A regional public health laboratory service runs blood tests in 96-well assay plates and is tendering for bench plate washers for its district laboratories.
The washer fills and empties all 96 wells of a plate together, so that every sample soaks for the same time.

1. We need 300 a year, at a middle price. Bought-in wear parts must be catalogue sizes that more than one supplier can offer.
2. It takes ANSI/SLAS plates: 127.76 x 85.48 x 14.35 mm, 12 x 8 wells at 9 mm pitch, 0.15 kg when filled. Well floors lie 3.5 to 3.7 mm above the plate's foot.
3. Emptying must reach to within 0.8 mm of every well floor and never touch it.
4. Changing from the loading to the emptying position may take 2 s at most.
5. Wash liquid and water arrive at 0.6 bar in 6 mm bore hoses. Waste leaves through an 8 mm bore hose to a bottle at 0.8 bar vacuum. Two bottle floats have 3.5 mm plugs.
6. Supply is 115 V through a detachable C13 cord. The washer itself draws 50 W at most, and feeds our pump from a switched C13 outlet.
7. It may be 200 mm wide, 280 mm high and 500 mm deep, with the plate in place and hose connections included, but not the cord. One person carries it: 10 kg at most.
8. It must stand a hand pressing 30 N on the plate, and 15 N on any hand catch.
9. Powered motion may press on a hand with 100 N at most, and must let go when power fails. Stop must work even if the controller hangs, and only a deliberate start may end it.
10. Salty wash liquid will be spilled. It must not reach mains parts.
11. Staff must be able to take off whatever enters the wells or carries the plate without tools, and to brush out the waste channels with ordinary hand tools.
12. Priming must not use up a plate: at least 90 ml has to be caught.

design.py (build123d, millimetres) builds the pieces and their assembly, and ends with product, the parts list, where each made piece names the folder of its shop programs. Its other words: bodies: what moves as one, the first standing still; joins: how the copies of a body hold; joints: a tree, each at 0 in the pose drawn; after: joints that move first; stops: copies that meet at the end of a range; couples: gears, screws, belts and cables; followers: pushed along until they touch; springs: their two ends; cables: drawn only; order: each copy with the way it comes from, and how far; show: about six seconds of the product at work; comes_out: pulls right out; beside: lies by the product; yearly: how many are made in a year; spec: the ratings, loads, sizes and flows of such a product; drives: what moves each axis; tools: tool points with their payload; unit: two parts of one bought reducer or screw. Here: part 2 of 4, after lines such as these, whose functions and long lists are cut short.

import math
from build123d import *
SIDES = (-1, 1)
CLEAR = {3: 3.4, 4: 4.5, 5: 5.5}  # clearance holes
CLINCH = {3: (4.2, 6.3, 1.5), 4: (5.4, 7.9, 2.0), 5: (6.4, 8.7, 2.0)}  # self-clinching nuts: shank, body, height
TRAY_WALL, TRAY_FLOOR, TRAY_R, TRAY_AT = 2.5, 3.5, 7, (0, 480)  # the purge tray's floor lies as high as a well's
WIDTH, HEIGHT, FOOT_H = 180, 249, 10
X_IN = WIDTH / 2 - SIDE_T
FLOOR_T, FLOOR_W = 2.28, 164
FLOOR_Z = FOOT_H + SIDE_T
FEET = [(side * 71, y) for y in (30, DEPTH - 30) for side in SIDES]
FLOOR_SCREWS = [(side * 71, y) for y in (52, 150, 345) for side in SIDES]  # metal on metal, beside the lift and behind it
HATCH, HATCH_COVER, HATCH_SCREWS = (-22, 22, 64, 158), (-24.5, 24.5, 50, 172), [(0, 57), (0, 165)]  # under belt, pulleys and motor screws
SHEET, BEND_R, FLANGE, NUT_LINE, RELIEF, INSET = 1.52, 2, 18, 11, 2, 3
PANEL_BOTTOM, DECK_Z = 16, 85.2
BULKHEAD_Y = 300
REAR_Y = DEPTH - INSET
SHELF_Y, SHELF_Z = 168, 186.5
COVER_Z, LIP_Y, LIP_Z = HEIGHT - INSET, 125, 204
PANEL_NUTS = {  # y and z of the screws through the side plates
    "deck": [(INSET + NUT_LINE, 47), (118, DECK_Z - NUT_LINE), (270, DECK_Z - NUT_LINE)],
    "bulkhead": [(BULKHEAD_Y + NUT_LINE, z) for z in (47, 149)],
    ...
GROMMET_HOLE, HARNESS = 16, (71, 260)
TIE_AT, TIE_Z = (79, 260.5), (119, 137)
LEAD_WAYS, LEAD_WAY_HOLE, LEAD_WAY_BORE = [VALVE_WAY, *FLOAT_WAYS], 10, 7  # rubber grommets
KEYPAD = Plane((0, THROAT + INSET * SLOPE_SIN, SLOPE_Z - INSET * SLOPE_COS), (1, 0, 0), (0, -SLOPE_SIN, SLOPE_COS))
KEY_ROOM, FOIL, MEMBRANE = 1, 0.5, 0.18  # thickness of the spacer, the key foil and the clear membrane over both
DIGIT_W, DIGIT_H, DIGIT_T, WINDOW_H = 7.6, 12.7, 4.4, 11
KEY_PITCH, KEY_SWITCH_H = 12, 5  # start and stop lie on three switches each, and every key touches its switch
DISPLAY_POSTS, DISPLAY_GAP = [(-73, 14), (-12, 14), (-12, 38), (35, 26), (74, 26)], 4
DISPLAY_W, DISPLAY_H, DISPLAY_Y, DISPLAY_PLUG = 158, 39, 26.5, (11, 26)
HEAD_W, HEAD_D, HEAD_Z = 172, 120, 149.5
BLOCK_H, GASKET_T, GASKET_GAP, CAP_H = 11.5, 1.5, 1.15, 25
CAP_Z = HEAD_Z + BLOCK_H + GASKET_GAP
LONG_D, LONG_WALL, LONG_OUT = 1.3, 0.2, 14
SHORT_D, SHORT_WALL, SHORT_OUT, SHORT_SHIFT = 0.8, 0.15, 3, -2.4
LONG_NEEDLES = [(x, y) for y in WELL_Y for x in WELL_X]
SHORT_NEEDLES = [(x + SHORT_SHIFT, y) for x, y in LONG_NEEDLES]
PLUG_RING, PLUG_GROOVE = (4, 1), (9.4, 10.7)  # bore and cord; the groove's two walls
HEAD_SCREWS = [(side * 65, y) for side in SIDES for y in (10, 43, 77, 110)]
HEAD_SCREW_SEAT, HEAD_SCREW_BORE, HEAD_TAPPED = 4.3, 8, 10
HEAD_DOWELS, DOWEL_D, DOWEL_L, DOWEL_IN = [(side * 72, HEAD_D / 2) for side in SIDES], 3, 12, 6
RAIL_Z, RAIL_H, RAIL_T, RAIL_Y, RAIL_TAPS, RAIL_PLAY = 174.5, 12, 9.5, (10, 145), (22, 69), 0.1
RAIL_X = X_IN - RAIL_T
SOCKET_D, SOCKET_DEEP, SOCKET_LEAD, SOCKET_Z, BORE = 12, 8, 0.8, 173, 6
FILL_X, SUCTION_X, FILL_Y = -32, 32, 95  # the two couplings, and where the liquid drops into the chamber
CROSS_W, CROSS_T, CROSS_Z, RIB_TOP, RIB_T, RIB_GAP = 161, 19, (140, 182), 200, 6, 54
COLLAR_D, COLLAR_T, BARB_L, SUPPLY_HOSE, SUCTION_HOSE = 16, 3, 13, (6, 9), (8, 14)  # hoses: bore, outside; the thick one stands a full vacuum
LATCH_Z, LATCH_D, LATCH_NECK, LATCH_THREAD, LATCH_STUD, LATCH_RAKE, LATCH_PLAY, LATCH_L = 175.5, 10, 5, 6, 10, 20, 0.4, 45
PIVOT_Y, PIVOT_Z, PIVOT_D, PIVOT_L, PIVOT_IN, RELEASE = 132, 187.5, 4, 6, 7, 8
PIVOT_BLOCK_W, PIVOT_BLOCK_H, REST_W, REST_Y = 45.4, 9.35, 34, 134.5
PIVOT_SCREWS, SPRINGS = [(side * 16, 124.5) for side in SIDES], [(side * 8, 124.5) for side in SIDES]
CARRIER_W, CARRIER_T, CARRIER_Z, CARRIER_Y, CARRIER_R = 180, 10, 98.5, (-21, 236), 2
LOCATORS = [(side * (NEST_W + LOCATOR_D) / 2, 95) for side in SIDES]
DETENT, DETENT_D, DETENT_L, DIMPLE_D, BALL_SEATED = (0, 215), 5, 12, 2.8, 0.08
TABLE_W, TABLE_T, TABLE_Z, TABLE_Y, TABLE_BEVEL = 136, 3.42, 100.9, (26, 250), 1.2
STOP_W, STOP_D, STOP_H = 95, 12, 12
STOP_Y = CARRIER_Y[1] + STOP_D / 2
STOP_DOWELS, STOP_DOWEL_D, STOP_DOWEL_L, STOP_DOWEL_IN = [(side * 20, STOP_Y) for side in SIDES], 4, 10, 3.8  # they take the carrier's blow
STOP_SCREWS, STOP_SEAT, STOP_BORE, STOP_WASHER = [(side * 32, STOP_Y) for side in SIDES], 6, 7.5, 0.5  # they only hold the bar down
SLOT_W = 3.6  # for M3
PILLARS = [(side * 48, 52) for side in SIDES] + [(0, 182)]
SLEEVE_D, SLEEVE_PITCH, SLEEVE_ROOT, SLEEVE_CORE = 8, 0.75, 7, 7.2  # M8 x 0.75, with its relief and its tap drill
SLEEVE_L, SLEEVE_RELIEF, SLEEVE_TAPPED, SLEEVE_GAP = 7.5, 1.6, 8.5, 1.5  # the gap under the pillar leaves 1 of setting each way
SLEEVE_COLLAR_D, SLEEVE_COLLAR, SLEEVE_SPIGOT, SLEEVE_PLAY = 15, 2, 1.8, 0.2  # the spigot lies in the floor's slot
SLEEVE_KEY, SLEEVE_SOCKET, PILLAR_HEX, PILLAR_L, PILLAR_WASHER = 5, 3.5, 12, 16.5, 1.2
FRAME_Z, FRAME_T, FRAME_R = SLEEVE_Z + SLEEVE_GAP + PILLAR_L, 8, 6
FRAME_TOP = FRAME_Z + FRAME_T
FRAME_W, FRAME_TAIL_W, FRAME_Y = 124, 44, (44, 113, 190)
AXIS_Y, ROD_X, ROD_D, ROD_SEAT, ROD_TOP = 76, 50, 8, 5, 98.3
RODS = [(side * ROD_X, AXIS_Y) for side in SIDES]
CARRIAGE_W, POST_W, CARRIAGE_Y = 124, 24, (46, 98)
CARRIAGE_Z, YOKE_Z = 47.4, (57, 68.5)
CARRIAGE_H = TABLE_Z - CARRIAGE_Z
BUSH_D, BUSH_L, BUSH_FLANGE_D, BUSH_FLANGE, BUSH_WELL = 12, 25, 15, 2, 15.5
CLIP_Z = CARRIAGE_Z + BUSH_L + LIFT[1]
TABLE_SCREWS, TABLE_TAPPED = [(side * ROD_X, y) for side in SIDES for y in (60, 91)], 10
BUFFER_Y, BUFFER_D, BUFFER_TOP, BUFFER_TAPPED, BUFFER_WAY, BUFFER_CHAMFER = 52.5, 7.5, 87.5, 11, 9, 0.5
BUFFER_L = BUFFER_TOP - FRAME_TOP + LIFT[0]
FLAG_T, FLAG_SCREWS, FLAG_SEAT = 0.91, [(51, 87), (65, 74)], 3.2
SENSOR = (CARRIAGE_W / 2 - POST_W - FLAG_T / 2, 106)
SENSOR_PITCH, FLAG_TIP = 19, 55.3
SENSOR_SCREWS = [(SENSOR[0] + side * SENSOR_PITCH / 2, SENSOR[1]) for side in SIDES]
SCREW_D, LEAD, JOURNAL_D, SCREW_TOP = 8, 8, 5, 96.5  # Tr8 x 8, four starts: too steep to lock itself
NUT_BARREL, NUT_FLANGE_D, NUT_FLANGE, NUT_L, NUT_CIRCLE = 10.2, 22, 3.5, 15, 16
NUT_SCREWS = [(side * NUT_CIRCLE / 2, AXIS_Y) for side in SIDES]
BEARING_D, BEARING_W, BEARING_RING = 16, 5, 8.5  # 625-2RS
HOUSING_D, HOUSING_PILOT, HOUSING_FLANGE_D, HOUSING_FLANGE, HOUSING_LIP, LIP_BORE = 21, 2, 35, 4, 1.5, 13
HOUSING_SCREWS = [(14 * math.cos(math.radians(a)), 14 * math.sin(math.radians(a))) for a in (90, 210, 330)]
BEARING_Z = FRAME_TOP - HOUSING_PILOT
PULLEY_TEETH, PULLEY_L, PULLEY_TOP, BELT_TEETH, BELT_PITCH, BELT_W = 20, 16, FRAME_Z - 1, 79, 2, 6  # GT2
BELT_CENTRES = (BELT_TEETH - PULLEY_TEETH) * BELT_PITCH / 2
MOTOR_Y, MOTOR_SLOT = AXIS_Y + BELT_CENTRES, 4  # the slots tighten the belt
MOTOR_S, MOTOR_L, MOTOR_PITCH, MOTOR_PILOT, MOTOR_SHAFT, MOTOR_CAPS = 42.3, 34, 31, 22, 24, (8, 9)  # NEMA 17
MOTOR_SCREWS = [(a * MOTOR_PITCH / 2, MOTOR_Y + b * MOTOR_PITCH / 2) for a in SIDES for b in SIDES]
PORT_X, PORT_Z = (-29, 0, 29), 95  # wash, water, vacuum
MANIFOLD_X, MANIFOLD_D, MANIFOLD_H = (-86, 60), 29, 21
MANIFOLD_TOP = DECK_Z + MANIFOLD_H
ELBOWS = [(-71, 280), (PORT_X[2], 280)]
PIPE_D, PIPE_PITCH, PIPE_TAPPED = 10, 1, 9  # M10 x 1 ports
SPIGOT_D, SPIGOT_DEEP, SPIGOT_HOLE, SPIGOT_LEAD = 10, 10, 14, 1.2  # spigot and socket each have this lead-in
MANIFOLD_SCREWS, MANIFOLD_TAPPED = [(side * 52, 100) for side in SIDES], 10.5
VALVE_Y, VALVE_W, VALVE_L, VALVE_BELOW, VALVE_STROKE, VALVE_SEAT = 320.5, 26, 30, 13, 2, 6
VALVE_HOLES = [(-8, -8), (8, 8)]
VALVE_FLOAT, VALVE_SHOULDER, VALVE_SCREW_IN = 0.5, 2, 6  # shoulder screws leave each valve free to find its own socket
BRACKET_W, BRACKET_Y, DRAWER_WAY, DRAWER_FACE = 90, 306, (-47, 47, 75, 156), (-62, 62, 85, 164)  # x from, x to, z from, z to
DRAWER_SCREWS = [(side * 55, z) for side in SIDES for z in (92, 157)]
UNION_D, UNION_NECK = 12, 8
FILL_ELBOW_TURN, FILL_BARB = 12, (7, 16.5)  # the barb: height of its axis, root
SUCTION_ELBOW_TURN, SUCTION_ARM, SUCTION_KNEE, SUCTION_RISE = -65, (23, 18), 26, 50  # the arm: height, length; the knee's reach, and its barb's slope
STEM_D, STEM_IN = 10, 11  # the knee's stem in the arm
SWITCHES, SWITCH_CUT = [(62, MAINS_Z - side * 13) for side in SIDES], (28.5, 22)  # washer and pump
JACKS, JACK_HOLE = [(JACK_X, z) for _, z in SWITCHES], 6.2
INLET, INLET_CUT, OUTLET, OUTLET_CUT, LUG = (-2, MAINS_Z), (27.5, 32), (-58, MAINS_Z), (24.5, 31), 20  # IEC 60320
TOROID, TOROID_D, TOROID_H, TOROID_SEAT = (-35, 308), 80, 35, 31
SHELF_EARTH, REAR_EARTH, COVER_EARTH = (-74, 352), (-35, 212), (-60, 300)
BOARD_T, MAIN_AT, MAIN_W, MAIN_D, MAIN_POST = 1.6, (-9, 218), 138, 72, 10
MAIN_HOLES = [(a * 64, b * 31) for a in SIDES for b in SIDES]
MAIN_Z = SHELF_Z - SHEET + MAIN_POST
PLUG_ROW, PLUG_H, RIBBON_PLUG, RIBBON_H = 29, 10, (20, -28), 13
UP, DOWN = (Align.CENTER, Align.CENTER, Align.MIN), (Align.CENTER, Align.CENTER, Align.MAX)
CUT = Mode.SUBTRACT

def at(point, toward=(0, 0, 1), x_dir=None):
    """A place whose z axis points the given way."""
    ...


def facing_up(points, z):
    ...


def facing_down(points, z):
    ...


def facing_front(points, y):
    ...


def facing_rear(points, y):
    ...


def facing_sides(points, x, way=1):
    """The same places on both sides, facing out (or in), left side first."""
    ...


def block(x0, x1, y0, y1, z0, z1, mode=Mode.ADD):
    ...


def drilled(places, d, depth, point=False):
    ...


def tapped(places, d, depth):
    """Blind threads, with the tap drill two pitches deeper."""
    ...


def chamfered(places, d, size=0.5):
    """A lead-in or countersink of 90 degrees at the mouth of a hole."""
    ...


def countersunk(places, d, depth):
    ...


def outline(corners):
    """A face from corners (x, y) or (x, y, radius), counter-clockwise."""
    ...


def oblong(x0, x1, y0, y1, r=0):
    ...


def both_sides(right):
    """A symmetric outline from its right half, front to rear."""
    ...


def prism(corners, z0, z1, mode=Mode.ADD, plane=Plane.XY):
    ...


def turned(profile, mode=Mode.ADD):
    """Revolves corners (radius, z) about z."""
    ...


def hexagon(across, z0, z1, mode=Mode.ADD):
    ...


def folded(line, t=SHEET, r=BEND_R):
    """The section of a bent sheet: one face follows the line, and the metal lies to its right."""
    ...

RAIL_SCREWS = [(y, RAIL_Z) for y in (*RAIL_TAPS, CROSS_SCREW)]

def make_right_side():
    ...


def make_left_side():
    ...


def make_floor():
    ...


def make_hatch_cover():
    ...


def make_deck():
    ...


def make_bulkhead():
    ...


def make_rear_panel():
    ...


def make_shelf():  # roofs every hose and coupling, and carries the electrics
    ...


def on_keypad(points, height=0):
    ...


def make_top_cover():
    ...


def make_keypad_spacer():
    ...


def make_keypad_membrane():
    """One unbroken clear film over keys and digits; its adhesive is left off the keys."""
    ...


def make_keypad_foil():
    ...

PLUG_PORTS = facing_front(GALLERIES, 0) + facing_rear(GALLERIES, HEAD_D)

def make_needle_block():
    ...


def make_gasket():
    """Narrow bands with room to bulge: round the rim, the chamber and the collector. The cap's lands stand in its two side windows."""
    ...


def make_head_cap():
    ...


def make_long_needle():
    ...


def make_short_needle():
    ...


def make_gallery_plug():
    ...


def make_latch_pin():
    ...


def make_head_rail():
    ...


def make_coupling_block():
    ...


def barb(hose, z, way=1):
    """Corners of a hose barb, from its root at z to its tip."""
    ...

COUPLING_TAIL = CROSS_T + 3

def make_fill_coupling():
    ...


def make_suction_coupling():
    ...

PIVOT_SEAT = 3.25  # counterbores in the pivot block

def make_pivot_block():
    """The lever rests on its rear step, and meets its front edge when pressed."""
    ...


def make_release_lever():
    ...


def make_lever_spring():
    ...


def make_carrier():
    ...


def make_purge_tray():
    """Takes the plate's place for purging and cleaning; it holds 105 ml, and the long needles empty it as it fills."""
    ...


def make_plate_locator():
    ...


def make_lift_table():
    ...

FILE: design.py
def stud_profile():
    """The fine thread of a sleeve or a pillar, from its tip down to its shoulder, z = 0."""
    r, root = SLEEVE_D / 2, SLEEVE_ROOT / 2
    return [(root, SLEEVE_L), (r, SLEEVE_L - r + root), (r, SLEEVE_RELIEF), (root, SLEEVE_RELIEF), (root, 0)]


SLEEVE_END = -SLEEVE_COLLAR - SLEEVE_SPIGOT


def collar_profile():
    """From the shoulder, round the collar, to the spigot's end."""
    r, spigot = SLEEVE_COLLAR_D / 2, (SLEEVE_D - SLEEVE_PLAY) / 2
    return [(r, 0), (r, -SLEEVE_COLLAR), (spigot, -SLEEVE_COLLAR), (spigot, SLEEVE_END + 0.3), (spigot - 0.3, SLEEVE_END)]


def make_levelling_sleeve():
    """Stands on the floor; with the pillar screw out, a hexagon key turns it from below. A sixth of a turn tilts the plate
    by 0.06 over its rows, or by 0.13 over its columns. The screw passes through it, and clamps floor, sleeve and pillar."""
    with BuildPart() as sleeve:
        turned([(0, SLEEVE_END), *(stud_profile() + collar_profile())[::-1], (0, SLEEVE_L)])
        Hole(SLEEVE_KEY / 2)
        hexagon(SLEEVE_KEY, SLEEVE_END, SLEEVE_END + SLEEVE_SOCKET, CUT)
    return sleeve.part


PILLAR_DRILLED, PILLAR_LEAD = SLEEVE_TAPPED + 2 * SLEEVE_PITCH, 0.4


def make_pillar():
    """Screwed into the lift frame with threadlocker; it is tapped for the sleeve, and beyond that for the screw."""
    foot = facing_down([(0, 0)], -PILLAR_L)
    with BuildPart() as pillar:
        hexagon(PILLAR_HEX, -PILLAR_L, 0)
        turned([(0, 0), *stud_profile()[::-1], (0, SLEEVE_L)])
        drilled(foot, SLEEVE_D, SLEEVE_TAPPED)
        drilled(foot, SLEEVE_CORE, PILLAR_DRILLED, point=True)
        chamfered(foot, SLEEVE_D, PILLAR_LEAD)
        drilled(foot, 4, PILLAR_L + SLEEVE_L)
    return pillar.part


def slot(x, y, width, travel):
    """A slot along y."""
    return oblong(x - width / 2, x + width / 2, y - (width + travel) / 2, y + (width + travel) / 2, width / 2 - 0.01)


def make_stop_bar():
    """Its dowels and the detent are drilled in one jig, so that it meets the carrier as the ball clicks in."""
    screws, dowels = [facing_up([(x, 0) for x, _ in points], STOP_H) for points in (STOP_SCREWS, STOP_DOWELS)]
    with BuildPart() as bar:
        prism(oblong(-STOP_W / 2, STOP_W / 2, -STOP_D / 2, STOP_D / 2, 0.5), 0, STOP_H)
        drilled(dowels, STOP_DOWEL_D + 0.1, STOP_H)
        drilled(screws, CLEAR[3], STOP_H)
        drilled(screws, STOP_BORE, STOP_H - STOP_SEAT)
    return bar.part


def frame_outline():
    front, step, rear = FRAME_Y
    return both_sides([(FRAME_W / 2, front, FRAME_R), (FRAME_W / 2, step, FRAME_R), (FRAME_TAIL_W / 2, step, 8), (FRAME_TAIL_W / 2, rear, FRAME_R)])


FRAME_TAPS = [(x, AXIS_Y + y) for x, y in HOUSING_SCREWS] + SENSOR_SCREWS


def make_lift_frame():
    with BuildPart() as frame:
        prism(frame_outline(), 0, FRAME_T)
        drilled(facing_up(RODS, FRAME_T), ROD_D, ROD_SEAT)
        chamfered(facing_up(RODS, FRAME_T), ROD_D, 0.3)
        drilled(facing_up(RODS, FRAME_T), CLEAR[4], FRAME_T)
        drilled(facing_up([(0, AXIS_Y)], FRAME_T), HOUSING_D, HOUSING_PILOT)
        chamfered(facing_up([(0, AXIS_Y)], FRAME_T), HOUSING_D, 0.3)
        drilled(facing_up([(0, AXIS_Y)], FRAME_T), LIP_BORE, FRAME_T)
        drilled(facing_up(FRAME_TAPS, FRAME_T), 3, FRAME_T)
        drilled(facing_up(PILLARS, FRAME_T), SLEEVE_D, FRAME_T)
        prism(slot(0, MOTOR_Y, MOTOR_PILOT + 0.2, MOTOR_SLOT), 0, FRAME_T, CUT)
        for x, y in MOTOR_SCREWS:
            prism(slot(x, y, SLOT_W, MOTOR_SLOT), 0, FRAME_T, CUT)
    return frame.part


ROD_Z = FRAME_TOP - ROD_SEAT
ROD_L, ROD_FIT, ROD_TAPPED = ROD_TOP - ROD_Z, 0.04, 9


def rod_profile():
    """Grooved for a DIN 471 circlip, the lift's upper stop."""
    r, groove = (ROD_D - ROD_FIT) / 2, CLIP_Z - ROD_Z
    return [(0, 0), (r - 0.4, 0), (r, 0.4), (r, groove - 0.1), (3.8, groove - 0.1), (3.8, groove + 0.8), (r, groove + 0.8), (r, ROD_L - 0.4), (r - 0.4, ROD_L), (0, ROD_L)]


def make_guide_rod():
    with BuildPart() as rod:
        turned(rod_profile())
        tapped(facing_down([(0, 0)], 0), 4, ROD_TAPPED)
    return rod.part


BUSH_PRESS, BUSH_BORE = 0.08, 8.1  # pressing closes the bore to 8.02


def bush_profile():
    r, bore, neck = (BUSH_D + BUSH_PRESS) / 2, BUSH_BORE / 2, BUSH_L - BUSH_FLANGE
    return [(bore, 0.4), (bore + 0.4, 0), (r - 0.4, 0), (r, 0.8), (r, neck), (BUSH_FLANGE_D / 2, neck), (BUSH_FLANGE_D / 2, BUSH_L), (bore, BUSH_L)]


def make_guide_bush():
    with BuildPart() as bush:
        turned(bush_profile())
    return bush.part


def make_carriage():
    inner, (low, high) = CARRIAGE_W / 2 - POST_W, [z - CARRIAGE_Z for z in YOKE_Z]
    bolts = [at((CARRIAGE_W / 2, y, z - CARRIAGE_Z), (1, 0, 0)) for y, z in FLAG_SCREWS]
    with BuildPart() as carriage:
        block(-CARRIAGE_W / 2, CARRIAGE_W / 2, *CARRIAGE_Y, 0, CARRIAGE_H)
        block(-inner, inner, *CARRIAGE_Y, high, CARRIAGE_H, CUT)
        block(-inner, inner, *CARRIAGE_Y, 0, low, CUT)
        drilled(facing_up(RODS, CARRIAGE_H), BUSH_D, CARRIAGE_H)
        drilled(facing_up(RODS, CARRIAGE_H), BUSH_WELL, CARRIAGE_H - BUSH_L + BUSH_FLANGE)
        tapped(facing_up(TABLE_SCREWS, CARRIAGE_H), 4, TABLE_TAPPED)
        drilled(facing_up([(0, AXIS_Y)], high), NUT_BARREL + 0.2, high)
        drilled(facing_up(NUT_SCREWS, high), 3, high)
        drilled(facing_up([(0, BUFFER_Y)], high), BUFFER_WAY, high)
        drilled(bolts, CLEAR[3], POST_W)
        drilled(bolts, 6, FLAG_SEAT)
    return carriage.part


def make_home_flag():
    (front, top), (_, low), y = FLAG_SCREWS[0], FLAG_SCREWS[1], SENSOR[1]
    shape = [(front - 4.5, top - 6, 2), (front + 12, low - 5, 4), (y - 4, low - 5, 2), (y - 4, FLAG_TIP, 0.5), (y + 4, FLAG_TIP, 0.5), (y + 4, low + 5, 3), (front + 20, low + 5, 4),
             (front + 6, top + 4.5, 2), (front - 4.5, top + 4.5, 2)]
    with BuildPart() as flag:
        prism(shape, 0, FLAG_T)
        drilled(facing_up(FLAG_SCREWS, FLAG_T), CLEAR[3], FLAG_T)
    return flag.part


def make_buffer():
    """Lands on the lift frame at the lowest height; it is set by turning it on its stud."""
    with BuildPart() as buffer:
        Cylinder(BUFFER_D / 2, BUFFER_L, align=UP)
        chamfer(buffer.edges().filter_by(GeomType.CIRCLE), BUFFER_CHAMFER)
        tapped(facing_up([(0, 0)], BUFFER_L), 3, BUFFER_TAPPED)
    return buffer.part


HOUSING_H = 2 * BEARING_W + HOUSING_LIP


def housing_profile():
    r, flange, seat, top = HOUSING_D / 2 - 0.02, HOUSING_FLANGE_D / 2, BEARING_D / 2, HOUSING_PILOT + HOUSING_FLANGE
    return [(seat + 0.3, 0.1), (r - 0.3, 0.1), (r, 0.4), (r, HOUSING_PILOT), (flange, HOUSING_PILOT), (flange, top), (r, top), (r, HOUSING_H), (LIP_BORE / 2, HOUSING_H),
            (LIP_BORE / 2, 2 * BEARING_W), (seat, 2 * BEARING_W), (seat, 0.4)]


def make_bearing_housing():
    with BuildPart() as housing:
        turned(housing_profile())
        drilled(facing_up(HOUSING_SCREWS, HOUSING_PILOT + HOUSING_FLANGE), CLEAR[3], HOUSING_FLANGE)
    return housing.part


SPACER_D, SPACER_L = 8, BEARING_Z - PULLEY_TOP


def make_pulley_spacer():
    with BuildPart() as spacer:
        Cylinder(SPACER_D / 2, SPACER_L, align=UP)
        Hole(JOURNAL_D / 2 + 0.05)
    return spacer.part


# ---------------------------------------------------------------- valves

def make_manifold():
    """One gallery joins the wash and water valves to the left elbow; the vacuum valve has the right elbow to itself."""
    z, y = PORT_Z - DECK_Z, ELBOWS[0][1]
    sockets, end = facing_rear([(x, z) for x in PORT_X], BULKHEAD_Y), [at((MANIFOLD_X[0], y, z), (-1, 0, 0))]
    with BuildPart() as manifold:
        block(*MANIFOLD_X, BULKHEAD_Y - MANIFOLD_D, BULKHEAD_Y, 0, MANIFOLD_H)
        drilled(end, PIPE_D - PIPE_PITCH, PORT_X[1] - MANIFOLD_X[0] + BORE / 2 + 1, point=True)
        drilled(end, PIPE_D, PIPE_TAPPED)
        drilled(sockets, SPIGOT_D, SPIGOT_DEEP)
        chamfered(sockets, SPIGOT_D, SPIGOT_LEAD)
        drilled(sockets, BORE, BULKHEAD_Y - y)
        drilled(facing_up(ELBOWS, MANIFOLD_H), PIPE_D - PIPE_PITCH, MANIFOLD_H - z + BORE / 2 + 0.5, point=True)
        drilled(facing_up(ELBOWS, MANIFOLD_H), PIPE_D, PIPE_TAPPED - 1.5)
        tapped(facing_rear([(x, h - DECK_Z) for x, h in MANIFOLD_SCREWS], BULKHEAD_Y), 4, MANIFOLD_TAPPED)
    return manifold.part


VALVE_SCREWS = [(port + x, VALVE_Y + y) for port in PORT_X for x, y in VALVE_HOLES]
BRACKET_Z, DRAWER_Y = PORT_Z - VALVE_BELOW - SHEET, REAR_Y + SHEET


def make_valve_bracket():
    with BuildPart() as bracket:
        prism(folded([(DRAWER_Y, DRAWER_FACE[3]), (DRAWER_Y, BRACKET_Z), (BRACKET_Y, BRACKET_Z)]), -BRACKET_W / 2, BRACKET_W / 2, plane=Plane.YZ)
        prism(oblong(*DRAWER_FACE, 4), -DRAWER_Y, -REAR_Y, plane=Plane.XZ)
        drilled(facing_rear([(x, PORT_Z) for x in PORT_X], DRAWER_Y), UNION_D + 0.3, SHEET)
        drilled(facing_rear(DRAWER_SCREWS, DRAWER_Y), CLEAR[5], SHEET)  # the drawer floats to the spigots
        drilled(facing_down(VALVE_SCREWS, BRACKET_Z), PIVOT_D + 2 * VALVE_FLOAT, SHEET)
    return bracket.part


# ---------------------------------------------------------------- circuit boards

def make_main_board():
    with BuildPart() as board:
        prism(oblong(-MAIN_W / 2, MAIN_W / 2, -MAIN_D / 2, MAIN_D / 2), 0, BOARD_T)
        drilled(facing_up(MAIN_HOLES, BOARD_T), 3.2, BOARD_T)
    return board.part


def make_display_board():
    with BuildPart() as board:
        prism(oblong(-DISPLAY_W / 2, DISPLAY_W / 2, DISPLAY_Y - DISPLAY_H / 2, DISPLAY_Y + DISPLAY_H / 2), 0, BOARD_T)
        drilled(facing_up(DISPLAY_POSTS, BOARD_T), 3.2, BOARD_T)
    return board.part


# ---------------------------------------------------------------- bought: fasteners and seals

def screw(kind, d, length):
    """ISO 4762 cap, ISO 7380 button or ISO 10642 countersunk head, each with a hexagon socket."""
    r, tip = d / 2, 0.12 * d
    head = {"cap": [(r, 0), (0.75 * d + 0.5, 0), (0.75 * d + 0.5, 0.9 * d), (0.65 * d + 0.5, d), (0, d)],
            "button": [(r, 0), (0.95 * d, 0), (0.95 * d, 0.08 * d), (0.86 * d, 0.22 * d), (0.39 * d, 0.55 * d), (0, 0.55 * d)],
            "sunk": [(r, -0.62 * d), (1.12 * d, 0), (0, 0)]}[kind]
    with BuildPart() as bolt:
        turned([(0, -length), (r - tip, -length), (r, tip - length), *head])
        hexagon({3: 2, 4: 2.5, 5: 3}[d] + 0.5 * (kind == "cap"), head[-1][1] - 0.4 * d, head[-1][1], CUT)
    return bolt.part


def nut(d, across, height):
    with BuildPart() as body:
        hexagon(across, 0, height)
        Hole(d / 2)
    return body.part


def ring(bore, outside, height):
    with BuildPart() as body:
        Cylinder(outside / 2, height, align=UP)
        Hole(bore / 2)
    return body.part


def clinch_nut(d):
    shank, body, height = CLINCH[d]
    with BuildPart() as clinch:
        turned([(d / 2, -0.9), (shank / 2, -0.9), (shank / 2, 0), (body / 2, 0), (body / 2, height), (d / 2, height)])
    return clinch.part


def dowel(d, length):
    with BuildPart() as pin:
        Cylinder(d / 2, length, align=UP)
        chamfer(pin.edges().filter_by(GeomType.CIRCLE), d / 10)
    return pin.part


def shoulder_screw(shoulder, length):
    """Its shoulder seats on z = 0; it is fitted with threadlocker."""
    r, top = PIVOT_D / 2, shoulder + 3
    with BuildPart() as bolt:
        turned([(0, -length), (1.2, -length), (1.5, 0.3 - length), (1.5, -1.5), (1.1, -1.5), (1.1, 0), (r, 0), (r, shoulder), (3.5, shoulder), (3.5, top - 0.3), (3.2, top), (0, top)])
        hexagon(2, top - 1.5, top, CUT)
    return bolt.part


def o_ring(bore, cord):
    with BuildPart() as seal:
        Torus((bore + cord) / 2, cord / 2)
    return seal.part


def circlip(groove, t, lug, back, eye):
    """DIN 471, sprung into its groove."""
    inner, across = groove / 2, 1.5 * eye + 0.3
    with BuildPart() as clip:
        with BuildSketch():
            with Locations((0, 0.2 * back)):
                Circle(inner + 0.8 * back)
            with Locations((-across, -0.6 * inner), (across, -0.6 * inner)):
                Rectangle(2 * eye, inner + lug, align=(Align.CENTER, Align.MAX))
            Circle(inner + lug, mode=Mode.INTERSECT)
            Circle(inner, mode=CUT)
            Rectangle(2 * (across - eye), inner + 2 * lug, align=(Align.CENTER, Align.MAX), mode=CUT)
            down = math.sqrt((inner + lug - eye) ** 2 - across**2)
            with Locations((-across, -down), (across, -down)):
                Circle(eye / 2, mode=CUT)
        extrude(amount=t)
    return clip.part


FOOT_SEAT = 2.8


def make_foot():
    with BuildPart() as foot:
        turned([(2.15, 0), (2.15, -FOOT_SEAT), (4.5, -FOOT_SEAT), (4.5, -FOOT_H), (8.5, -FOOT_H, 1.1), (10, 0)])
        with Locations((0, 0, -FOOT_SEAT)):
            Cylinder(5.3, 1, align=UP, mode=CUT)  # for the moulded-in washer
    return foot.part


def make_foot_washer():
    with BuildPart() as washer:
        turned(oblong(2.15, 5.3, -FOOT_SEAT, 1 - FOOT_SEAT))
    return washer.part


def make_grommet():
    r, barb_z = GROMMET_HOLE / 2 - 0.05, -SHEET - 0.05
    with BuildPart() as grommet:
        turned([(r - 1, -6, 0.3), (r - 0.2, -6), (r + 0.5, barb_z), (r, barb_z), (r, 0), (r + 1.6, 0), (r + 1.6, 1.4, 0.6), (r - 1, 1.4, 0.6)])
        block(-1.6, 1.6, 0, GROMMET_HOLE, -6, 2, CUT)
    return grommet.part


def make_lead_grommet():
    bore, r, flange = LEAD_WAY_BORE / 2, LEAD_WAY_HOLE / 2, LEAD_WAY_HOLE / 2 + 2
    with BuildPart() as grommet:
        turned([(bore, -SHEET - 2, 0.4), (flange, -SHEET - 2, 0.8), (flange, -SHEET), (r, -SHEET), (r, 0), (flange, 0), (flange, 2, 0.8), (bore, 2, 0.4)])
    return grommet.part


def cable_tie(bundle, width):
    r, head = bundle / 2, width / 2 + 1.2
    with BuildPart() as tie:
        Cylinder(r + 1, width)
        block(-head, head, -r - 4.7, -r - 0.2, -head, head)
        Hole(r)
    return tie.part


# ---------------------------------------------------------------- bought: lift drive

def motor_block(z0, z1):
    s, c = MOTOR_S / 2, MOTOR_S / 2 - 4.5
    prism([(c, -s), (s, -c), (s, c), (c, s), (-c, s), (-s, c), (-s, -c), (-c, -s)], z0, z1)


MOTOR_LEAD_Z = 5.4 - MOTOR_L
MOTOR_LEADS = [(k * 1.26, -MOTOR_S / 2 - 12, MOTOR_LEAD_Z) for k in (-1.5, -0.5, 0.5, 1.5)]


def make_motor_caps():
    with BuildPart() as caps:
        motor_block(-MOTOR_CAPS[0], 0)
        motor_block(-MOTOR_L, MOTOR_CAPS[1] - MOTOR_L)
        block(-3.15, 3.15, -MOTOR_S, 2 - MOTOR_S / 2, MOTOR_LEAD_Z - 1.35, MOTOR_LEAD_Z + 1.35, CUT)  # where the leads come out
        Cylinder(MOTOR_PILOT / 2, 2, align=UP)
        drilled(facing_up([(0, 0)], 2), JOURNAL_D + 0.2, MOTOR_CAPS[0] + 1)
        drilled(facing_up([(x, y - MOTOR_Y) for x, y in MOTOR_SCREWS], 0), 3, 4.5)
    return caps.part


def make_motor_stator():
    with BuildPart() as stator:
        motor_block(MOTOR_CAPS[1] - MOTOR_L, -MOTOR_CAPS[0])
    return stator.part


def make_motor_leads():
    with BuildPart() as leads:
        with Locations(*[at(point, (0, 1, 0)) for point in MOTOR_LEADS]):
            Cylinder(0.6, 14, align=UP)
    return leads.part


def shaft_flat(z0, z1):
    block(JOURNAL_D / 2 - 0.5, JOURNAL_D, -JOURNAL_D, JOURNAL_D, z0, z1, CUT)


def make_motor_shaft():
    end = 1.2 - MOTOR_CAPS[0]
    with BuildPart() as shaft:
        turned([(0, end), (JOURNAL_D / 2, end), (JOURNAL_D / 2, MOTOR_SHAFT - 0.3), (JOURNAL_D / 2 - 0.3, MOTOR_SHAFT), (0, MOTOR_SHAFT)])
        shaft_flat(MOTOR_SHAFT - 15, MOTOR_SHAFT)
    return shaft.part


SHOULDER_Z = BEARING_Z + 2 * BEARING_W


def make_lead_screw():
    """Bought plain; its journal is turned here, and given its flat."""
    end, top = PULLEY_TOP - PULLEY_L - SHOULDER_Z + 1, SCREW_TOP - SHOULDER_Z
    with BuildPart() as spindle:
        turned([(0, end), (JOURNAL_D / 2 - 0.3, end), (JOURNAL_D / 2, end + 0.3), (JOURNAL_D / 2, 0), (SCREW_D / 2, 0), (SCREW_D / 2, top - 1), (SCREW_D / 2 - 1, top), (0, top)])
        shaft_flat(end, end + PULLEY_L - 1)
    return spindle.part


def make_lead_nut():
    with BuildPart() as follower:
        turned([(SCREW_D / 2, NUT_FLANGE - NUT_L), (NUT_BARREL / 2, NUT_FLANGE - NUT_L), (NUT_BARREL / 2, 0), (NUT_FLANGE_D / 2, 0), (NUT_FLANGE_D / 2, NUT_FLANGE), (SCREW_D / 2, NUT_FLANGE)])
        drilled(facing_up([(x, 0) for x, _ in NUT_SCREWS], NUT_FLANGE), 3.5, NUT_FLANGE)
    return follower.part


PITCH_R, SET_SCREW_Z, BELT_Z = PULLEY_TEETH * BELT_PITCH / (2 * math.pi), 3.5, 11.5  # along the pulley, from its hub's end
SET_SCREWS = [at((JOURNAL_D / 2 - 0.5, 0, SET_SCREW_Z), (1, 0, 0)), at((0, JOURNAL_D / 2, SET_SCREW_Z), (0, 1, 0))]  # the first bears on the flat


def make_pulley():
    with BuildPart() as pulley:
        turned([(JOURNAL_D / 2, 0), (8, 0), (8, 8), (6.11, 8), (6.11, PULLEY_L - 1), (8, PULLEY_L - 1), (8, PULLEY_L), (JOURNAL_D / 2, PULLEY_L)])
        with Locations((0, 0, BELT_Z)), PolarLocations(6.11, PULLEY_TEETH, start_angle=180 / PULLEY_TEETH):
            Box(1.5, 1.3, BELT_W + 1, mode=CUT)
        with Locations(*SET_SCREWS):
            Cylinder(1.5, 7, align=UP, mode=CUT)
    return pulley.part


def make_set_screws():
    with BuildPart() as screws:
        with Locations(*SET_SCREWS):
            Cylinder(1.5, 5, align=UP)
    return screws.part


def belt_point(s, h):
    """The point s along the belt's pitch line and h outside it; the pulleys lie on the y axis."""
    wrap, r = math.pi * PITCH_R, PITCH_R + h
    lap, s = divmod(s, BELT_CENTRES + wrap)
    x, y = (r, s) if s < BELT_CENTRES else (r * math.cos((s - BELT_CENTRES) / PITCH_R), BELT_CENTRES + r * math.sin((s - BELT_CENTRES) / PITCH_R))
    return (-x, BELT_CENTRES - y) if lap else (x, y)


def make_belt():
    tooth = [(-0.6, -0.254), (-0.45, -0.72), (-0.2, -0.96), (0.2, -0.96), (0.45, -0.72), (0.6, -0.254)]
    with BuildPart() as belt:
        prism(slot(0, BELT_CENTRES / 2, 2 * (PITCH_R + 0.376), BELT_CENTRES), -BELT_W / 2, BELT_W / 2)
        prism([belt_point((k + 0.5) * BELT_PITCH + s, h) for k in range(BELT_TEETH) for s, h in tooth], -BELT_W / 2, BELT_W / 2, CUT)
    return belt.part


def make_home_sensor():
    with BuildPart() as sensor:
        block(-12.5, 12.5, -3.5, 3.5, 0, 3)
        block(-6.2, 6.2, -3.5, 3.5, 0, 14)
        block(-2.5, 2.5, -3.5, 3.5, 5, 14, CUT)
        block(-5, 5, 3.5, 10, 0.5, 5)  # keyed plug
        drilled(facing_up([(side * SENSOR_PITCH / 2, 0) for side in SIDES], 3), CLEAR[3], 3)
    return sensor.part


BALL_D, BALL_OUT = 3, 0.9


def make_detent_body():
    r, mouth, bore = DETENT_D / 2, BALL_D / 2 - 0.05, BALL_D / 2 + 0.05
    with BuildPart() as body:
        turned([(0, -DETENT_L), (r - 0.4, -DETENT_L), (r, 0.4 - DETENT_L), (r, -0.4), (r - 0.4, 0), (mouth, 0), (mouth, -0.15), (bore, -0.15), (bore, -7), (0, -7)])
        block(-r, r, -0.4, 0.4, -DETENT_L, 1 - DETENT_L, CUT)
    return body.part


def make_detent_ball():
    with BuildPart() as ball:
        with Locations((0, 0, BALL_OUT - BALL_D / 2)):
            Sphere(BALL_D / 2)
    return ball.part


# ---------------------------------------------------------------- bought: fluid parts

def hose_tail(hose, place):
    add(revolve(Plane.XZ * outline([(0, -9), (hose[0] / 2, -9), *barb(hose, 0)[1:], (0, BARB_L)]), Axis.Z, mode=Mode.PRIVATE).moved(place))

def valve_body(hose, inlet):
    """A barb at the rear and a spigot toward the manifold. The inlet (1: the barb, -1: the spigot) leads to the chamber
    over the seat, so that the pressure across the shut valve helps its spring."""
    seat, half = VALVE_SEAT, VALVE_L / 2
    spigot, tail = at((0, -half, 0), (0, -1, 0)), at((0, half, 0), (0, 1, 0))
    wall = (3, 5.5) if inlet > 0 else (-5.5, -3)  # between the two ports
    with BuildPart() as body:
        prism(oblong(-VALVE_W / 2, VALVE_W / 2, -half, half, 2), -VALVE_BELOW, 15)
        with Locations((0, 0, 15)):
            Cylinder(5.5, 31, align=UP)  # armature tube
        r = SPIGOT_D / 2 - 0.03
        add(revolve(Plane.XZ * outline([(0, 0), (r, 0), (r, 10), (3.75, 10), (3.75, 12), (r, 12), (r, 13), (r - SPIGOT_LEAD, 15), (0, 15)]), Axis.Z, mode=Mode.PRIVATE).moved(spigot))
        hose_tail(hose, tail)
        drilled([spigot * Pos(0, 0, 15)], 5.5, 15 + half + wall[0])
        drilled([tail * Pos(0, 0, BARB_L)], hose[0] - 2, BARB_L + half - wall[1])
        drilled(facing_up([(0, 0), (0, inlet * 8.5)], seat), 5, seat)
        drilled(facing_up([(0, inlet * 3)], seat + 6), 19, 6)
        drilled(facing_up([(0, 0)], seat + 26 + VALVE_STROKE), 9.1, 26)
        drilled(facing_down(VALVE_HOLES, -VALVE_BELOW), 3, 7)
    return body.part


COIL_PLUG = (9.5, 51)


def make_valve_coil():
    with BuildPart() as coil:
        with Locations((0, 0, 15)):
            Cylinder(12.5, 28, align=UP)
            fillet(coil.edges().filter_by(GeomType.CIRCLE), 1)
            Hole(5.5)
        block(-4, 4, COIL_PLUG[0] - 2.5, COIL_PLUG[0] + 2.5, 40, COIL_PLUG[1])  # keyed plug
    return coil.part


def make_valve_plunger():
    with BuildPart() as plunger:
        with Locations((0, 0, VALVE_SEAT)):
            Cylinder(4.5, 26, align=UP)
    return plunger.part


def union(hose):
    with BuildPart() as body:
        hexagon(17, 0, 5)
        Cylinder(UNION_D / 2, UNION_NECK, align=DOWN)
        hose_tail(hose, Pos(0, 0, 5))
        hose_tail(hose, at((0, 0, -UNION_NECK), (0, 0, -1)))
        Hole(hose[0] / 2 - 1)
    return body.part


FILL_TAIL = at((0, 0, FILL_BARB[0]), (0, -1, 1)) * Pos(0, 0, FILL_BARB[1] + 4.5)
ARM, KNEE_TAIL = at((0, 0, SUCTION_ARM[0]), (0, -1, 0)), at((8, 0, 0), (1, 0, 0))
PIPE_STUD = 6


def make_fill_elbow():
    with BuildPart() as elbow:
        turned([(0, -PIPE_STUD), (PIPE_D / 2, -PIPE_STUD), (PIPE_D / 2, 0), (11.5, 0), (11.5, 24, 7), (0, 24)])
        hose_tail(SUPPLY_HOSE, FILL_TAIL)
        drilled(facing_down([(0, 0)], -PIPE_STUD), BORE, PIPE_STUD + FILL_BARB[0] + 3)
        drilled([FILL_TAIL * Pos(0, 0, BARB_L)], SUPPLY_HOSE[0] - 2, BARB_L + FILL_BARB[1] + 4.5)
    return elbow.part


def make_suction_elbow():
    with BuildPart() as elbow:
        turned([(0, -PIPE_STUD), (PIPE_D / 2, -PIPE_STUD), (PIPE_D / 2, 0), (7, 0), (7, 15), (7.8, 15), (7.8, 32, 4), (0, 32)])
        hexagon(17, 11, 16)
        with Locations(ARM):
            Cylinder(6.8, SUCTION_ARM[1], align=UP)
        drilled(facing_down([(0, 0)], -PIPE_STUD), BORE + 1, PIPE_STUD + SUCTION_ARM[0] + 3.5)
        drilled([ARM * Pos(0, 0, SUCTION_ARM[1])], STEM_D, STEM_IN)
        drilled([ARM * Pos(0, 0, SUCTION_ARM[1])], BORE + 0.5, SUCTION_ARM[1])
    return elbow.part


def make_suction_knee():
    """Its stem plugs into the elbow's arm, and its barb aims the hose at the coupling."""
    collar = SUCTION_ARM[1] - SUCTION_KNEE
    with BuildPart() as knee:
        turned([(0, collar - STEM_IN), (STEM_D / 2, collar - STEM_IN), (STEM_D / 2, collar), (6.5, collar), (6.5, 6.5, 4), (0, 6.5)])
        hose_tail(SUCTION_HOSE, KNEE_TAIL)
        drilled(facing_down([(0, 0)], collar - STEM_IN), BORE + 0.5, STEM_IN - collar + 3.5)
        drilled([KNEE_TAIL * Pos(0, 0, BARB_L)], SUCTION_HOSE[0] - 2, BARB_L + KNEE_TAIL.position.X)
    return knee.part


def make_pipe_plug():
    with BuildPart() as plug:
        Cylinder(PIPE_D / 2, 7, align=DOWN)
        hexagon(5, -4, 0, CUT)
    return plug.part


FILL_ELBOW = Pos(*ELBOWS[0], MANIFOLD_TOP) * Rot(0, 0, FILL_ELBOW_TURN)
SUCTION_ELBOW = Pos(*ELBOWS[1], MANIFOLD_TOP) * Rot(0, 0, SUCTION_ELBOW_TURN)
KNEE = SUCTION_ELBOW * ARM * Pos(0, 0, SUCTION_KNEE) * Rot(0, 0, SUCTION_RISE)
COUPLINGS = facing_rear([(FILL_X, SOCKET_Z), (SUCTION_X, SOCKET_Z)], HEAD_D)
VALVES = facing_up([(x, VALVE_Y) for x in PORT_X], PORT_Z)
UNIONS = facing_rear([(x, PORT_Z) for x in PORT_X], DRAWER_Y)
# The barbs that each hose joins; z runs from a barb's root to its tip.
FILL_ENDS = (FILL_ELBOW * FILL_TAIL, COUPLINGS[0] * Pos(0, 0, COUPLING_TAIL))
SUCTION_ENDS = (KNEE * KNEE_TAIL, COUPLINGS[1] * Pos(0, 0, COUPLING_TAIL))
PORT_ENDS = [(at((x, VALVE_Y + VALVE_L / 2, PORT_Z), (0, 1, 0)), at((x, DRAWER_Y - UNION_NECK, PORT_Z), (0, -1, 0))) for x in PORT_X]
PORT_HOSE_L = DRAWER_Y - UNION_NECK - VALVE_Y - VALVE_L / 2 - 1


def head_hose(hose, ends):
    """From an elbow up over the carrier's stop to a coupling, on a radius of over four diameters."""
    (a, b), (d, c) = [[(end * Pos(0, 0, z)).position for z in (0.5, BARB_L)] for end in ends]
    with BuildPart() as tube:
        with BuildLine() as path:
            Line(a, b)
            Bezier(b, b + (b - a).normalized() * 32, c + Vector(0, 55, 0), c)
            Line(c, d)
        with BuildSketch(Plane(a, z_dir=b - a)):
            Circle(hose[1] / 2)
            Circle(hose[0] / 2, mode=CUT)
        sweep(path=path.wire())
    return tube.part


def hose_clip(hose):
    """A stepless ear clamp, pinched into the hose."""
    r = hose[1] / 2 - 0.2
    with BuildPart() as clip:
        Cylinder(r + 0.5, 5, align=UP)
        block(r, r + 2.5, -2, 2, 0, 5)
        Hole(r)
    return clip.part


# ---------------------------------------------------------------- bought: electric parts

def mains_flange(width, cut):
    with BuildSketch() as flange:
        RectangleRounded(cut[0] + 3.5, width, 2)
        with Locations((-LUG, 0), (LUG, 0)):
            Circle(5)
        make_hull()
    extrude(flange.sketch, amount=3)
    prism(oblong(0.2 - cut[0] / 2, cut[0] / 2 - 0.2, 0.2 - cut[1] / 2, cut[1] / 2 - 0.2, 2.3), -24, 0)
    countersunk(facing_up([(-LUG, 0), (LUG, 0)], 3), 3, 3)


def c13_shape(y, play):
    return both_sides([(12 + play, y - 8 - play), (12 + play, y + 3 + play), (7 + play, y + 8 + play)])


POLES, INLET_UP, TAB_END = [(-7, -2), (7, -2), (0, 2)], 5, -32  # live, neutral, earth, seen on the inlet's pins
OUTLET_POLES = [(-x, y) for x, y in POLES]  # a socket is their mirror image


def make_inlet():
    with BuildPart() as inlet:
        mains_flange(36, INLET_CUT)
        prism(c13_shape(INLET_UP, 0.3), -13.5, 3, CUT)
        for x, y in POLES:
            block(x - 1, x + 1, INLET_UP + y - 2, INLET_UP + y + 2, -14, 1.5)
            block(x - 0.4, x + 0.4, INLET_UP + y - 2.4, INLET_UP + y + 2.4, TAB_END, -24)
        prism(oblong(-12, 12, -14.2, -6.2, 1), 3, 4)  # fuse drawer
    return inlet.part


def make_outlet():
    with BuildPart() as outlet:
        mains_flange(28, OUTLET_CUT[::-1])
        extrude(Plane.XY.offset(3) * (outline(c13_shape(0, 2)) - outline(c13_shape(0, 0))), amount=-16, mode=CUT)
        for x, y in OUTLET_POLES:
            block(x - 1.1, x + 1.1, y - 2.2, y + 2.2, -13, 3, CUT)
            block(x - 0.4, x + 0.4, y - 2.4, y + 2.4, TAB_END, -24)
    return outlet.part


CONNECTOR_L = 52


def make_cord_connector():
    with BuildPart() as connector:
        prism(c13_shape(0, 0.2), -13, 3)
        prism(oblong(-14, 14, -9.5, 9.5, 4), 3, 36)
        turned([(0, 36), (7, 36), (5, CONNECTOR_L), (0, CONNECTOR_L)])
        for x, y in POLES:
            block(x - 0.98, x + 0.98, y - 1.98, y + 1.98, -13, 2, CUT)  # the contacts grip the pins
    return connector.part


def make_wall_plug():
    """NEMA 5-15P; the cord enters at z = 0."""
    with BuildPart() as plug:
        turned([(0, 0), (5, 0), (7, 14), (0, 14)])
        prism(oblong(-12, 12, -11, 11, 5), 14, 40)
        for side in SIDES:
            block(side * 6.35 - 0.75, side * 6.35 + 0.75, -7.2, -0.8, 40, 56)
        with Locations((0, 7.9, 40)):
            Cylinder(2.4, 20, align=UP)
    return plug.part


SWITCH_TABS, SWITCH_TAB_END, ROCKER_PIVOT, ROCKER_TILT = [(x, y) for x in (10, 0) for y in (5.5, -5.5)], -26, 1.1, 8  # in, in, out, out


def make_switch_housing():
    w, h = SWITCH_CUT[0] / 2, SWITCH_CUT[1] / 2
    with BuildPart() as housing:
        prism(oblong(-15.5, 15.5, -12.5, 12.5, 1), 0, 2.2)
        block(0.15 - w, w - 0.15, 0.15 - h, h - 0.15, -17, 0)
        for side in SIDES:  # snaps
            prism([(side * x, z) for x, z in ((w - 0.2, -0.8), (w - 0.2, -11), (w + 0.55, -3.4))][::side], -4.8, 4.8, plane=Plane.XZ)
        block(1.15 - w, w - 1.15, 0.85 - h, h - 0.85, -5.6, 3, CUT)
        with Locations(at((0, 0, ROCKER_PIVOT), (0, 1, 0))):
            Cylinder(0.65, 2 * h - 0.8, mode=CUT)
        for x, y in SWITCH_TABS:
            block(x - 0.4, x + 0.4, y - 3.15, y + 3.15, SWITCH_TAB_END, -17)
    return housing.part


def make_switch_rocker():
    r, h = SWITCH_CUT[0] / 2 - 1.3, SWITCH_CUT[1] / 2
    rise = 1.4 + r * math.tan(math.radians(ROCKER_TILT))
    with BuildPart() as level:
        with BuildSketch(Plane.XZ):
            Circle(r)
            Polygon((0, 1.4), (-r, rise), (-r, -2), (r, -2), (r, rise), align=None, mode=Mode.INTERSECT)
        extrude(amount=h - 1, both=True)
        with Locations(Rot(90, 0, 0)):
            Cylinder(0.6, 2 * h - 0.9)
    with BuildPart() as rocker:  # switched off
        with Locations(Pos(0, 0, ROCKER_PIVOT) * Rot(0, -ROCKER_TILT, 0)):
            add(level.part)
    return rocker.part


def receptacle(tab, grip):
    """A crimped flat receptacle, wholly in a nylon sleeve; z = 0 at the end of the tab that it grips."""
    with BuildPart() as sleeve:
        prism(oblong(-2.3, 2.3, -tab / 2 - 1.4, tab / 2 + 1.4, 1), -3, grip)
        Cylinder(2.8, 12.5, align=DOWN)
        block(-0.38, 0.38, -tab / 2 - 0.1, tab / 2 + 0.1, -0.5, grip, CUT)
        Cylinder(2.15, 12.5, align=DOWN, mode=CUT)  # for one wire or two
    return sleeve.part


JACK_TAGS = -13.5


def make_jack():
    with BuildPart() as jack:
        block(-4.5, 4.5, -6, 4.5, -10, 0)
        Cylinder(3, 4.5, align=UP)
        drilled(facing_up([(0, 0)], 4.5), 3.6, 14)
        for y in (-1.2, 1.2):
            block(-0.6, 0.6, y - 0.15, y + 0.15, JACK_TAGS, -10)
    return jack.part


def make_transformer():
    with BuildPart() as toroid:
        turned([(CLEAR[5] / 2, 0), (TOROID_D / 2, 0, 6), (TOROID_D / 2, TOROID_H, 6), (15, TOROID_H, 3), (15, TOROID_SEAT), (CLEAR[5] / 2, TOROID_SEAT)])
    return toroid.part


LUG_T, LUG_END, LUG_AXIS, SERRATED_T = 0.75, 17, 2.15, 0.5


def make_earth_lug():
    with BuildPart() as lug:
        Cylinder(4, LUG_T, align=UP)
        block(0, 7.5, -1.4, 1.4, 0, LUG_T)
        with Locations(at((7, 0, LUG_AXIS), (1, 0, 0))):
            Cylinder(2.15, LUG_END - 7, align=UP)
        Hole(2.15)
    return lug.part


def board_plug(poles):
    """A 2.5 mm header with its keyed plug in it."""
    w = 1.25 * poles + 1.2
    with BuildPart() as plug:
        block(-w, w, -2.9, 2.9, 0, 7)
        block(0.8 - w, w - 0.8, -2, 2, 7, PLUG_H)
        block(-0.8, 0.8, -2.9, -2, 7, PLUG_H - 1)
    return plug.part


def make_ribbon_plug():
    with BuildPart() as plug:
        block(-12.7, 12.7, -4.4, 4.4, 0, 9)
        block(-11, 11, -3, 3, 9, RIBBON_H)
        block(-1.8, 1.8, -4.4, -3, 9, 10.5)
    return plug.part


def make_key_switch():
    with BuildPart() as switch:
        block(-3, 3, -3, 3, 0, 3.5)
        Cylinder(1.75, KEY_SWITCH_H, align=UP)
        for y in (-2.25, 2.25):
            block(-4.5, 4.5, y - 0.35, y + 0.35, 0, 0.3)
    return switch.part


def segments(mode):
    with Locations(*[(0, y, DIGIT_T) for y in (-3.7, 0, 3.7)]):
        Box(3, 0.6, 0.3, align=DOWN, mode=mode)
    with Locations(*[(a * 2, b * 1.85, DIGIT_T) for a in SIDES for b in SIDES]):
        Box(0.6, 3, 0.3, align=DOWN, mode=mode)


def make_digit():
    with BuildPart() as digit:
        Box(DIGIT_W, DIGIT_H, DIGIT_T, align=UP)
        segments(CUT)
    return digit.part


def make_digit_segments():
    with BuildPart() as bars:
        segments(Mode.ADD)
    return bars.part


# ---------------------------------------------------------------- assembly

HEAD = Pos(0, 0, HEAD_Z)
PULLEYS = facing_down([(0, AXIS_Y), (0, MOTOR_Y)], PULLEY_TOP)
MOTOR = at((0, MOTOR_Y, FRAME_TOP), (0, 0, -1))
TABLE_TOP, FLAG_X = TABLE_Z + TABLE_T, CARRIAGE_W / 2 - POST_W - FLAG_T
DETENT_AT = Pos(*DETENT, TABLE_TOP - 0.05)
MAIN_TOP = Pos(*MAIN_AT, MAIN_Z + BOARD_T)
DISPLAY_BACK = on_keypad([DISPLAY_PLUG], -DISPLAY_GAP - BOARD_T)[0] * Rot(180, 0, 0)
INLET_AT, OUTLET_AT = facing_rear([INLET], REAR_Y)[0], facing_rear([OUTLET], REAR_Y)[0] * Rot(0, 0, 90)
SWITCH_AT, JACK_AT = facing_rear(SWITCHES, REAR_Y), facing_rear(JACKS, REAR_Y - SHEET)
ROCKER_AT = [place * Pos(0, 0, ROCKER_PIVOT) * Rot(0, 2 * ROCKER_TILT, 0) * Pos(0, 0, -ROCKER_PIVOT) for place in SWITCH_AT]  # switched on
STUDS = facing_front([REAR_EARTH], REAR_Y) + facing_up([SHELF_EARTH], SHELF_Z - SHEET) + facing_down([COVER_EARTH], COVER_Z)
EARTH_LUGS = [stud * Pos(0, 0, SHEET + SERRATED_T) * Rot(0, 0, turn) for stud, turn in zip(STUDS, (90, -90, 0))]  # each has a stud of its own
SWITCH_TAB_AT = [place * Pos(x, y, SWITCH_TAB_END) for place in SWITCH_AT for x, y in SWITCH_TABS]
MAINS_TAB_AT = [INLET_AT * Pos(x, INLET_UP + y, TAB_END) for x, y in POLES] + [OUTLET_AT * Pos(x, y, TAB_END) for x, y in OUTLET_POLES]
WALL_PLUG = at((330, 400, 11), (0, -1, 0))
TIES = [Pos(*TIE_AT, z) for z in TIE_Z]

if __name__ == "__main__":
    long_needle, short_needle, gallery_plug, plug_ring = make_long_needle(), make_short_needle(), make_gallery_plug(), o_ring(*PLUG_RING)
    rail, spring, locator, rod, bush, pillar = make_head_rail(), make_lever_spring(), make_plate_locator(), make_guide_rod(), make_guide_bush(), make_pillar()
    pulley, set_screws, foot, foot_washer, grommet = make_pulley(), make_set_screws(), make_foot(), make_foot_washer(), make_grommet()
    inner_ring, outer_ring = ring(JOURNAL_D, BEARING_RING, BEARING_W), ring(BEARING_RING + 0.1, BEARING_D, BEARING_W)
    supply_valve, coil, plunger, supply_union = valve_body(SUPPLY_HOSE, 1), make_valve_coil(), make_valve_plunger(), union(SUPPLY_HOSE)
    supply_hose, supply_clip, suction_clip = ring(*SUPPLY_HOSE, PORT_HOSE_L), hose_clip(SUPPLY_HOSE), hose_clip(SUCTION_HOSE)
    housing, rocker, jack, lug, pair_plug, ribbon_plug = make_switch_housing(), make_switch_rocker(), make_jack(), make_earth_lug(), board_plug(2), make_ribbon_plug()
    key_switch, digit, bars, sleeve, tie = make_key_switch(), make_digit(), make_digit_segments(), make_levelling_sleeve(), cable_tie(8.6, 3.6)
    pivot_screw, valve_screw, lead_grommet = shoulder_screw(PIVOT_L, PIVOT_IN), shoulder_screw(VALVE_SHOULDER, VALVE_SCREW_IN), make_lead_grommet()
    switch_receptacle, mains_receptacle, loom_tie = receptacle(6.3, 8.5), receptacle(4.8, 7.5), cable_tie(6.8, 2.5)
    clinch_3, clinch_4, nut_3, nut_4 = clinch_nut(3), clinch_nut(4), nut(3, 5.5, 2.4), nut(4, 7, 3.2)
    sunk = {size: screw("sunk", *size) for size in ((3, 8), (4, 8), (4, 12), (4, 20))}
    button = {size: screw("button", *size) for size in ((3, 5), (3, 6), (3, 8), (4, 6), (4, 8), (4, 10), (4, 12), (4, 25))}
    cap = {size: screw("cap", *size) for size in ((3, 10), (3, 12), (3, 25), (4, 10), (4, 16))}
    assembly = Compound(children=[
        Location() * make_left_side(),  # Left side-1
        Location() * make_right_side(),  # Right side-1
        Pos(0, 0, FLOOR_Z) * make_floor(),  # Floor-1
        Location() * make_deck(),  # Deck-1
        Location() * make_bulkhead(),  # Bulkhead-1
        Location() * make_rear_panel(),  # Rear panel-1
        Location() * make_shelf(),  # Shelf-1
        Location() * make_top_cover(),  # Top cover-1
        *[place * clinch_4 for points in PANEL_NUTS.values() for place in facing_sides(points, X_IN - SHEET, -1)],  # Panel nut
        *[place * sunk[4, 8] for points in PANEL_NUTS.values() for place in facing_sides(points, WIDTH / 2)],  # Side screw
        *[place * clinch_4 for place in facing_up(FEET + FLOOR_SCREWS + HATCH_SCREWS, FLOOR_Z + FLOOR_T)],  # Floor nut
        *[place * button[4, 8] for place in facing_down(FLOOR_SCREWS, FOOT_H)],  # Floor screw
        Pos(0, 0, FLOOR_Z - SHEET) * make_hatch_cover(),  # Hatch cover-1
        *[place * button[4, 6] for place in facing_down(HATCH_SCREWS, FLOOR_Z - SHEET)],  # Hatch screw
        *[place * foot for place in facing_up(FEET, FOOT_H)],  # Foot
        *[place * foot_washer for place in facing_up(FEET, FOOT_H)],  # Foot washer
        *[place * button[4, 12] for place in facing_down(FEET, FOOT_H - FOOT_SEAT)],  # Foot screw
        *[place * grommet for place in facing_up([HARNESS], DECK_Z) + facing_up([HARNESS], SHELF_Z)],  # Grommet
        *[place * lead_grommet for place in facing_up(LEAD_WAYS, SHELF_Z)],  # Lead grommet
        KEYPAD.location * make_keypad_spacer(),  # Keypad spacer-1
        KEYPAD.location * Pos(0, 0, KEY_ROOM) * make_keypad_foil(),  # Keypad foil-1
        KEYPAD.location * Pos(0, 0, KEY_ROOM + FOIL) * make_keypad_membrane(),  # Keypad membrane-1
        HEAD * make_needle_block(),  # Needle block-1
        Pos(0, 0, CAP_Z - (GASKET_GAP + GASKET_T) / 2) * make_gasket(),  # Gasket-1
        Pos(0, 0, CAP_Z) * make_head_cap(),  # Head cap-1
        *[place * long_needle for place in facing_up(LONG_NEEDLES, HEAD_Z - LONG_OUT)],  # Long needle
        *[place * short_needle for place in facing_up(SHORT_NEEDLES, HEAD_Z - SHORT_OUT)],  # Short needle
        *[HEAD * place * gallery_plug for place in PLUG_PORTS],  # Gallery plug
        *[HEAD * place * Pos(0, 0, -sum(PLUG_GROOVE) / 2) * plug_ring for place in PLUG_PORTS],  # Plug ring
        *[place * cap[4, 16] for place in facing_down(HEAD_SCREWS, HEAD_Z + HEAD_SCREW_SEAT)],  # Head screw
        *[place * dowel(DOWEL_D, DOWEL_L) for place in facing_up(HEAD_DOWELS, HEAD_Z + BLOCK_H - DOWEL_IN)],  # Head dowel
        at((0, HEAD_D, LATCH_Z), (0, 1, 0)) * make_latch_pin(),  # Latch pin-1
        *[at((x, 0, RAIL_Z), (1, 0, 0)) * rail for x in (-X_IN, RAIL_X)],  # Head rail
        *[place * sunk[4, 12] for place in facing_sides(RAIL_SCREWS[:-1], WIDTH / 2)],  # Rail screw
        *[place * sunk[4, 20] for place in facing_sides(RAIL_SCREWS[-1:], WIDTH / 2)],  # Block screw
        Pos(0, HEAD_D, 0) * make_coupling_block(),  # Coupling block-1
        COUPLINGS[0] * make_fill_coupling(),  # Fill coupling-1
        COUPLINGS[1] * make_suction_coupling(),  # Suction coupling-1
        *[place * Pos(0, 0, 4 - SOCKET_DEEP) * o_ring(9.5, 1.5) for place in COUPLINGS],  # Coupling ring
        *[place * Pos(0, 0, CROSS_T) * circlip(11.5, 1, 3.3, 1.8, 1.7) for place in COUPLINGS],  # Coupling circlip
        Pos(0, 0, CROSS_Z[1]) * make_pivot_block(),  # Pivot block-1
        *[place * cap[3, 12] for place in facing_up(PIVOT_SCREWS, CROSS_Z[1] + PIVOT_BLOCK_H - PIVOT_SEAT)],  # Pivot screw
        *[place * pivot_screw for place in facing_sides([(PIVOT_Y, PIVOT_Z)], PIVOT_BLOCK_W / 2)],  # Shoulder screw
        *[place * spring for place in facing_up(SPRINGS, CROSS_Z[1])],  # Lever spring
        Location() * make_release_lever(),  # Release lever-1
        Pos(0, 0, CARRIER_Z) * make_carrier(),  # Carrier-1
        *[place * locator for place in facing_up(LOCATORS, CARRIER_Z + CARRIER_T)],  # Plate locator
        Pos(*TRAY_AT) * make_purge_tray(),  # Purge tray-1
        Pos(0, 0, TABLE_Z) * make_lift_table(),  # Lift table-1
        *[place * sunk[4, 12] for place in facing_up(TABLE_SCREWS, TABLE_TOP - 0.07)],  # Table screw
        Pos(0, STOP_Y, TABLE_TOP) * make_stop_bar(),  # Stop bar-1
        *[place * dowel(STOP_DOWEL_D, STOP_DOWEL_L) for place in facing_up(STOP_DOWELS, TABLE_TOP - STOP_DOWEL_IN)],  # Stop dowel
        *[place * ring(3.2, 7, STOP_WASHER) for place in facing_up(STOP_SCREWS, TABLE_TOP + STOP_SEAT)],  # Stop washer
        *[place * cap[3, 10] for place in facing_up(STOP_SCREWS, TABLE_TOP + STOP_SEAT + STOP_WASHER)],  # Stop screw
        DETENT_AT * make_detent_body(),  # Detent body-1
        DETENT_AT * Pos(0, 0, -BALL_SEATED) * make_detent_ball(),  # Detent ball-1
        facing_down([DETENT], TABLE_Z)[0] * nut(DETENT_D, 8, 2.5),  # Detent nut-1
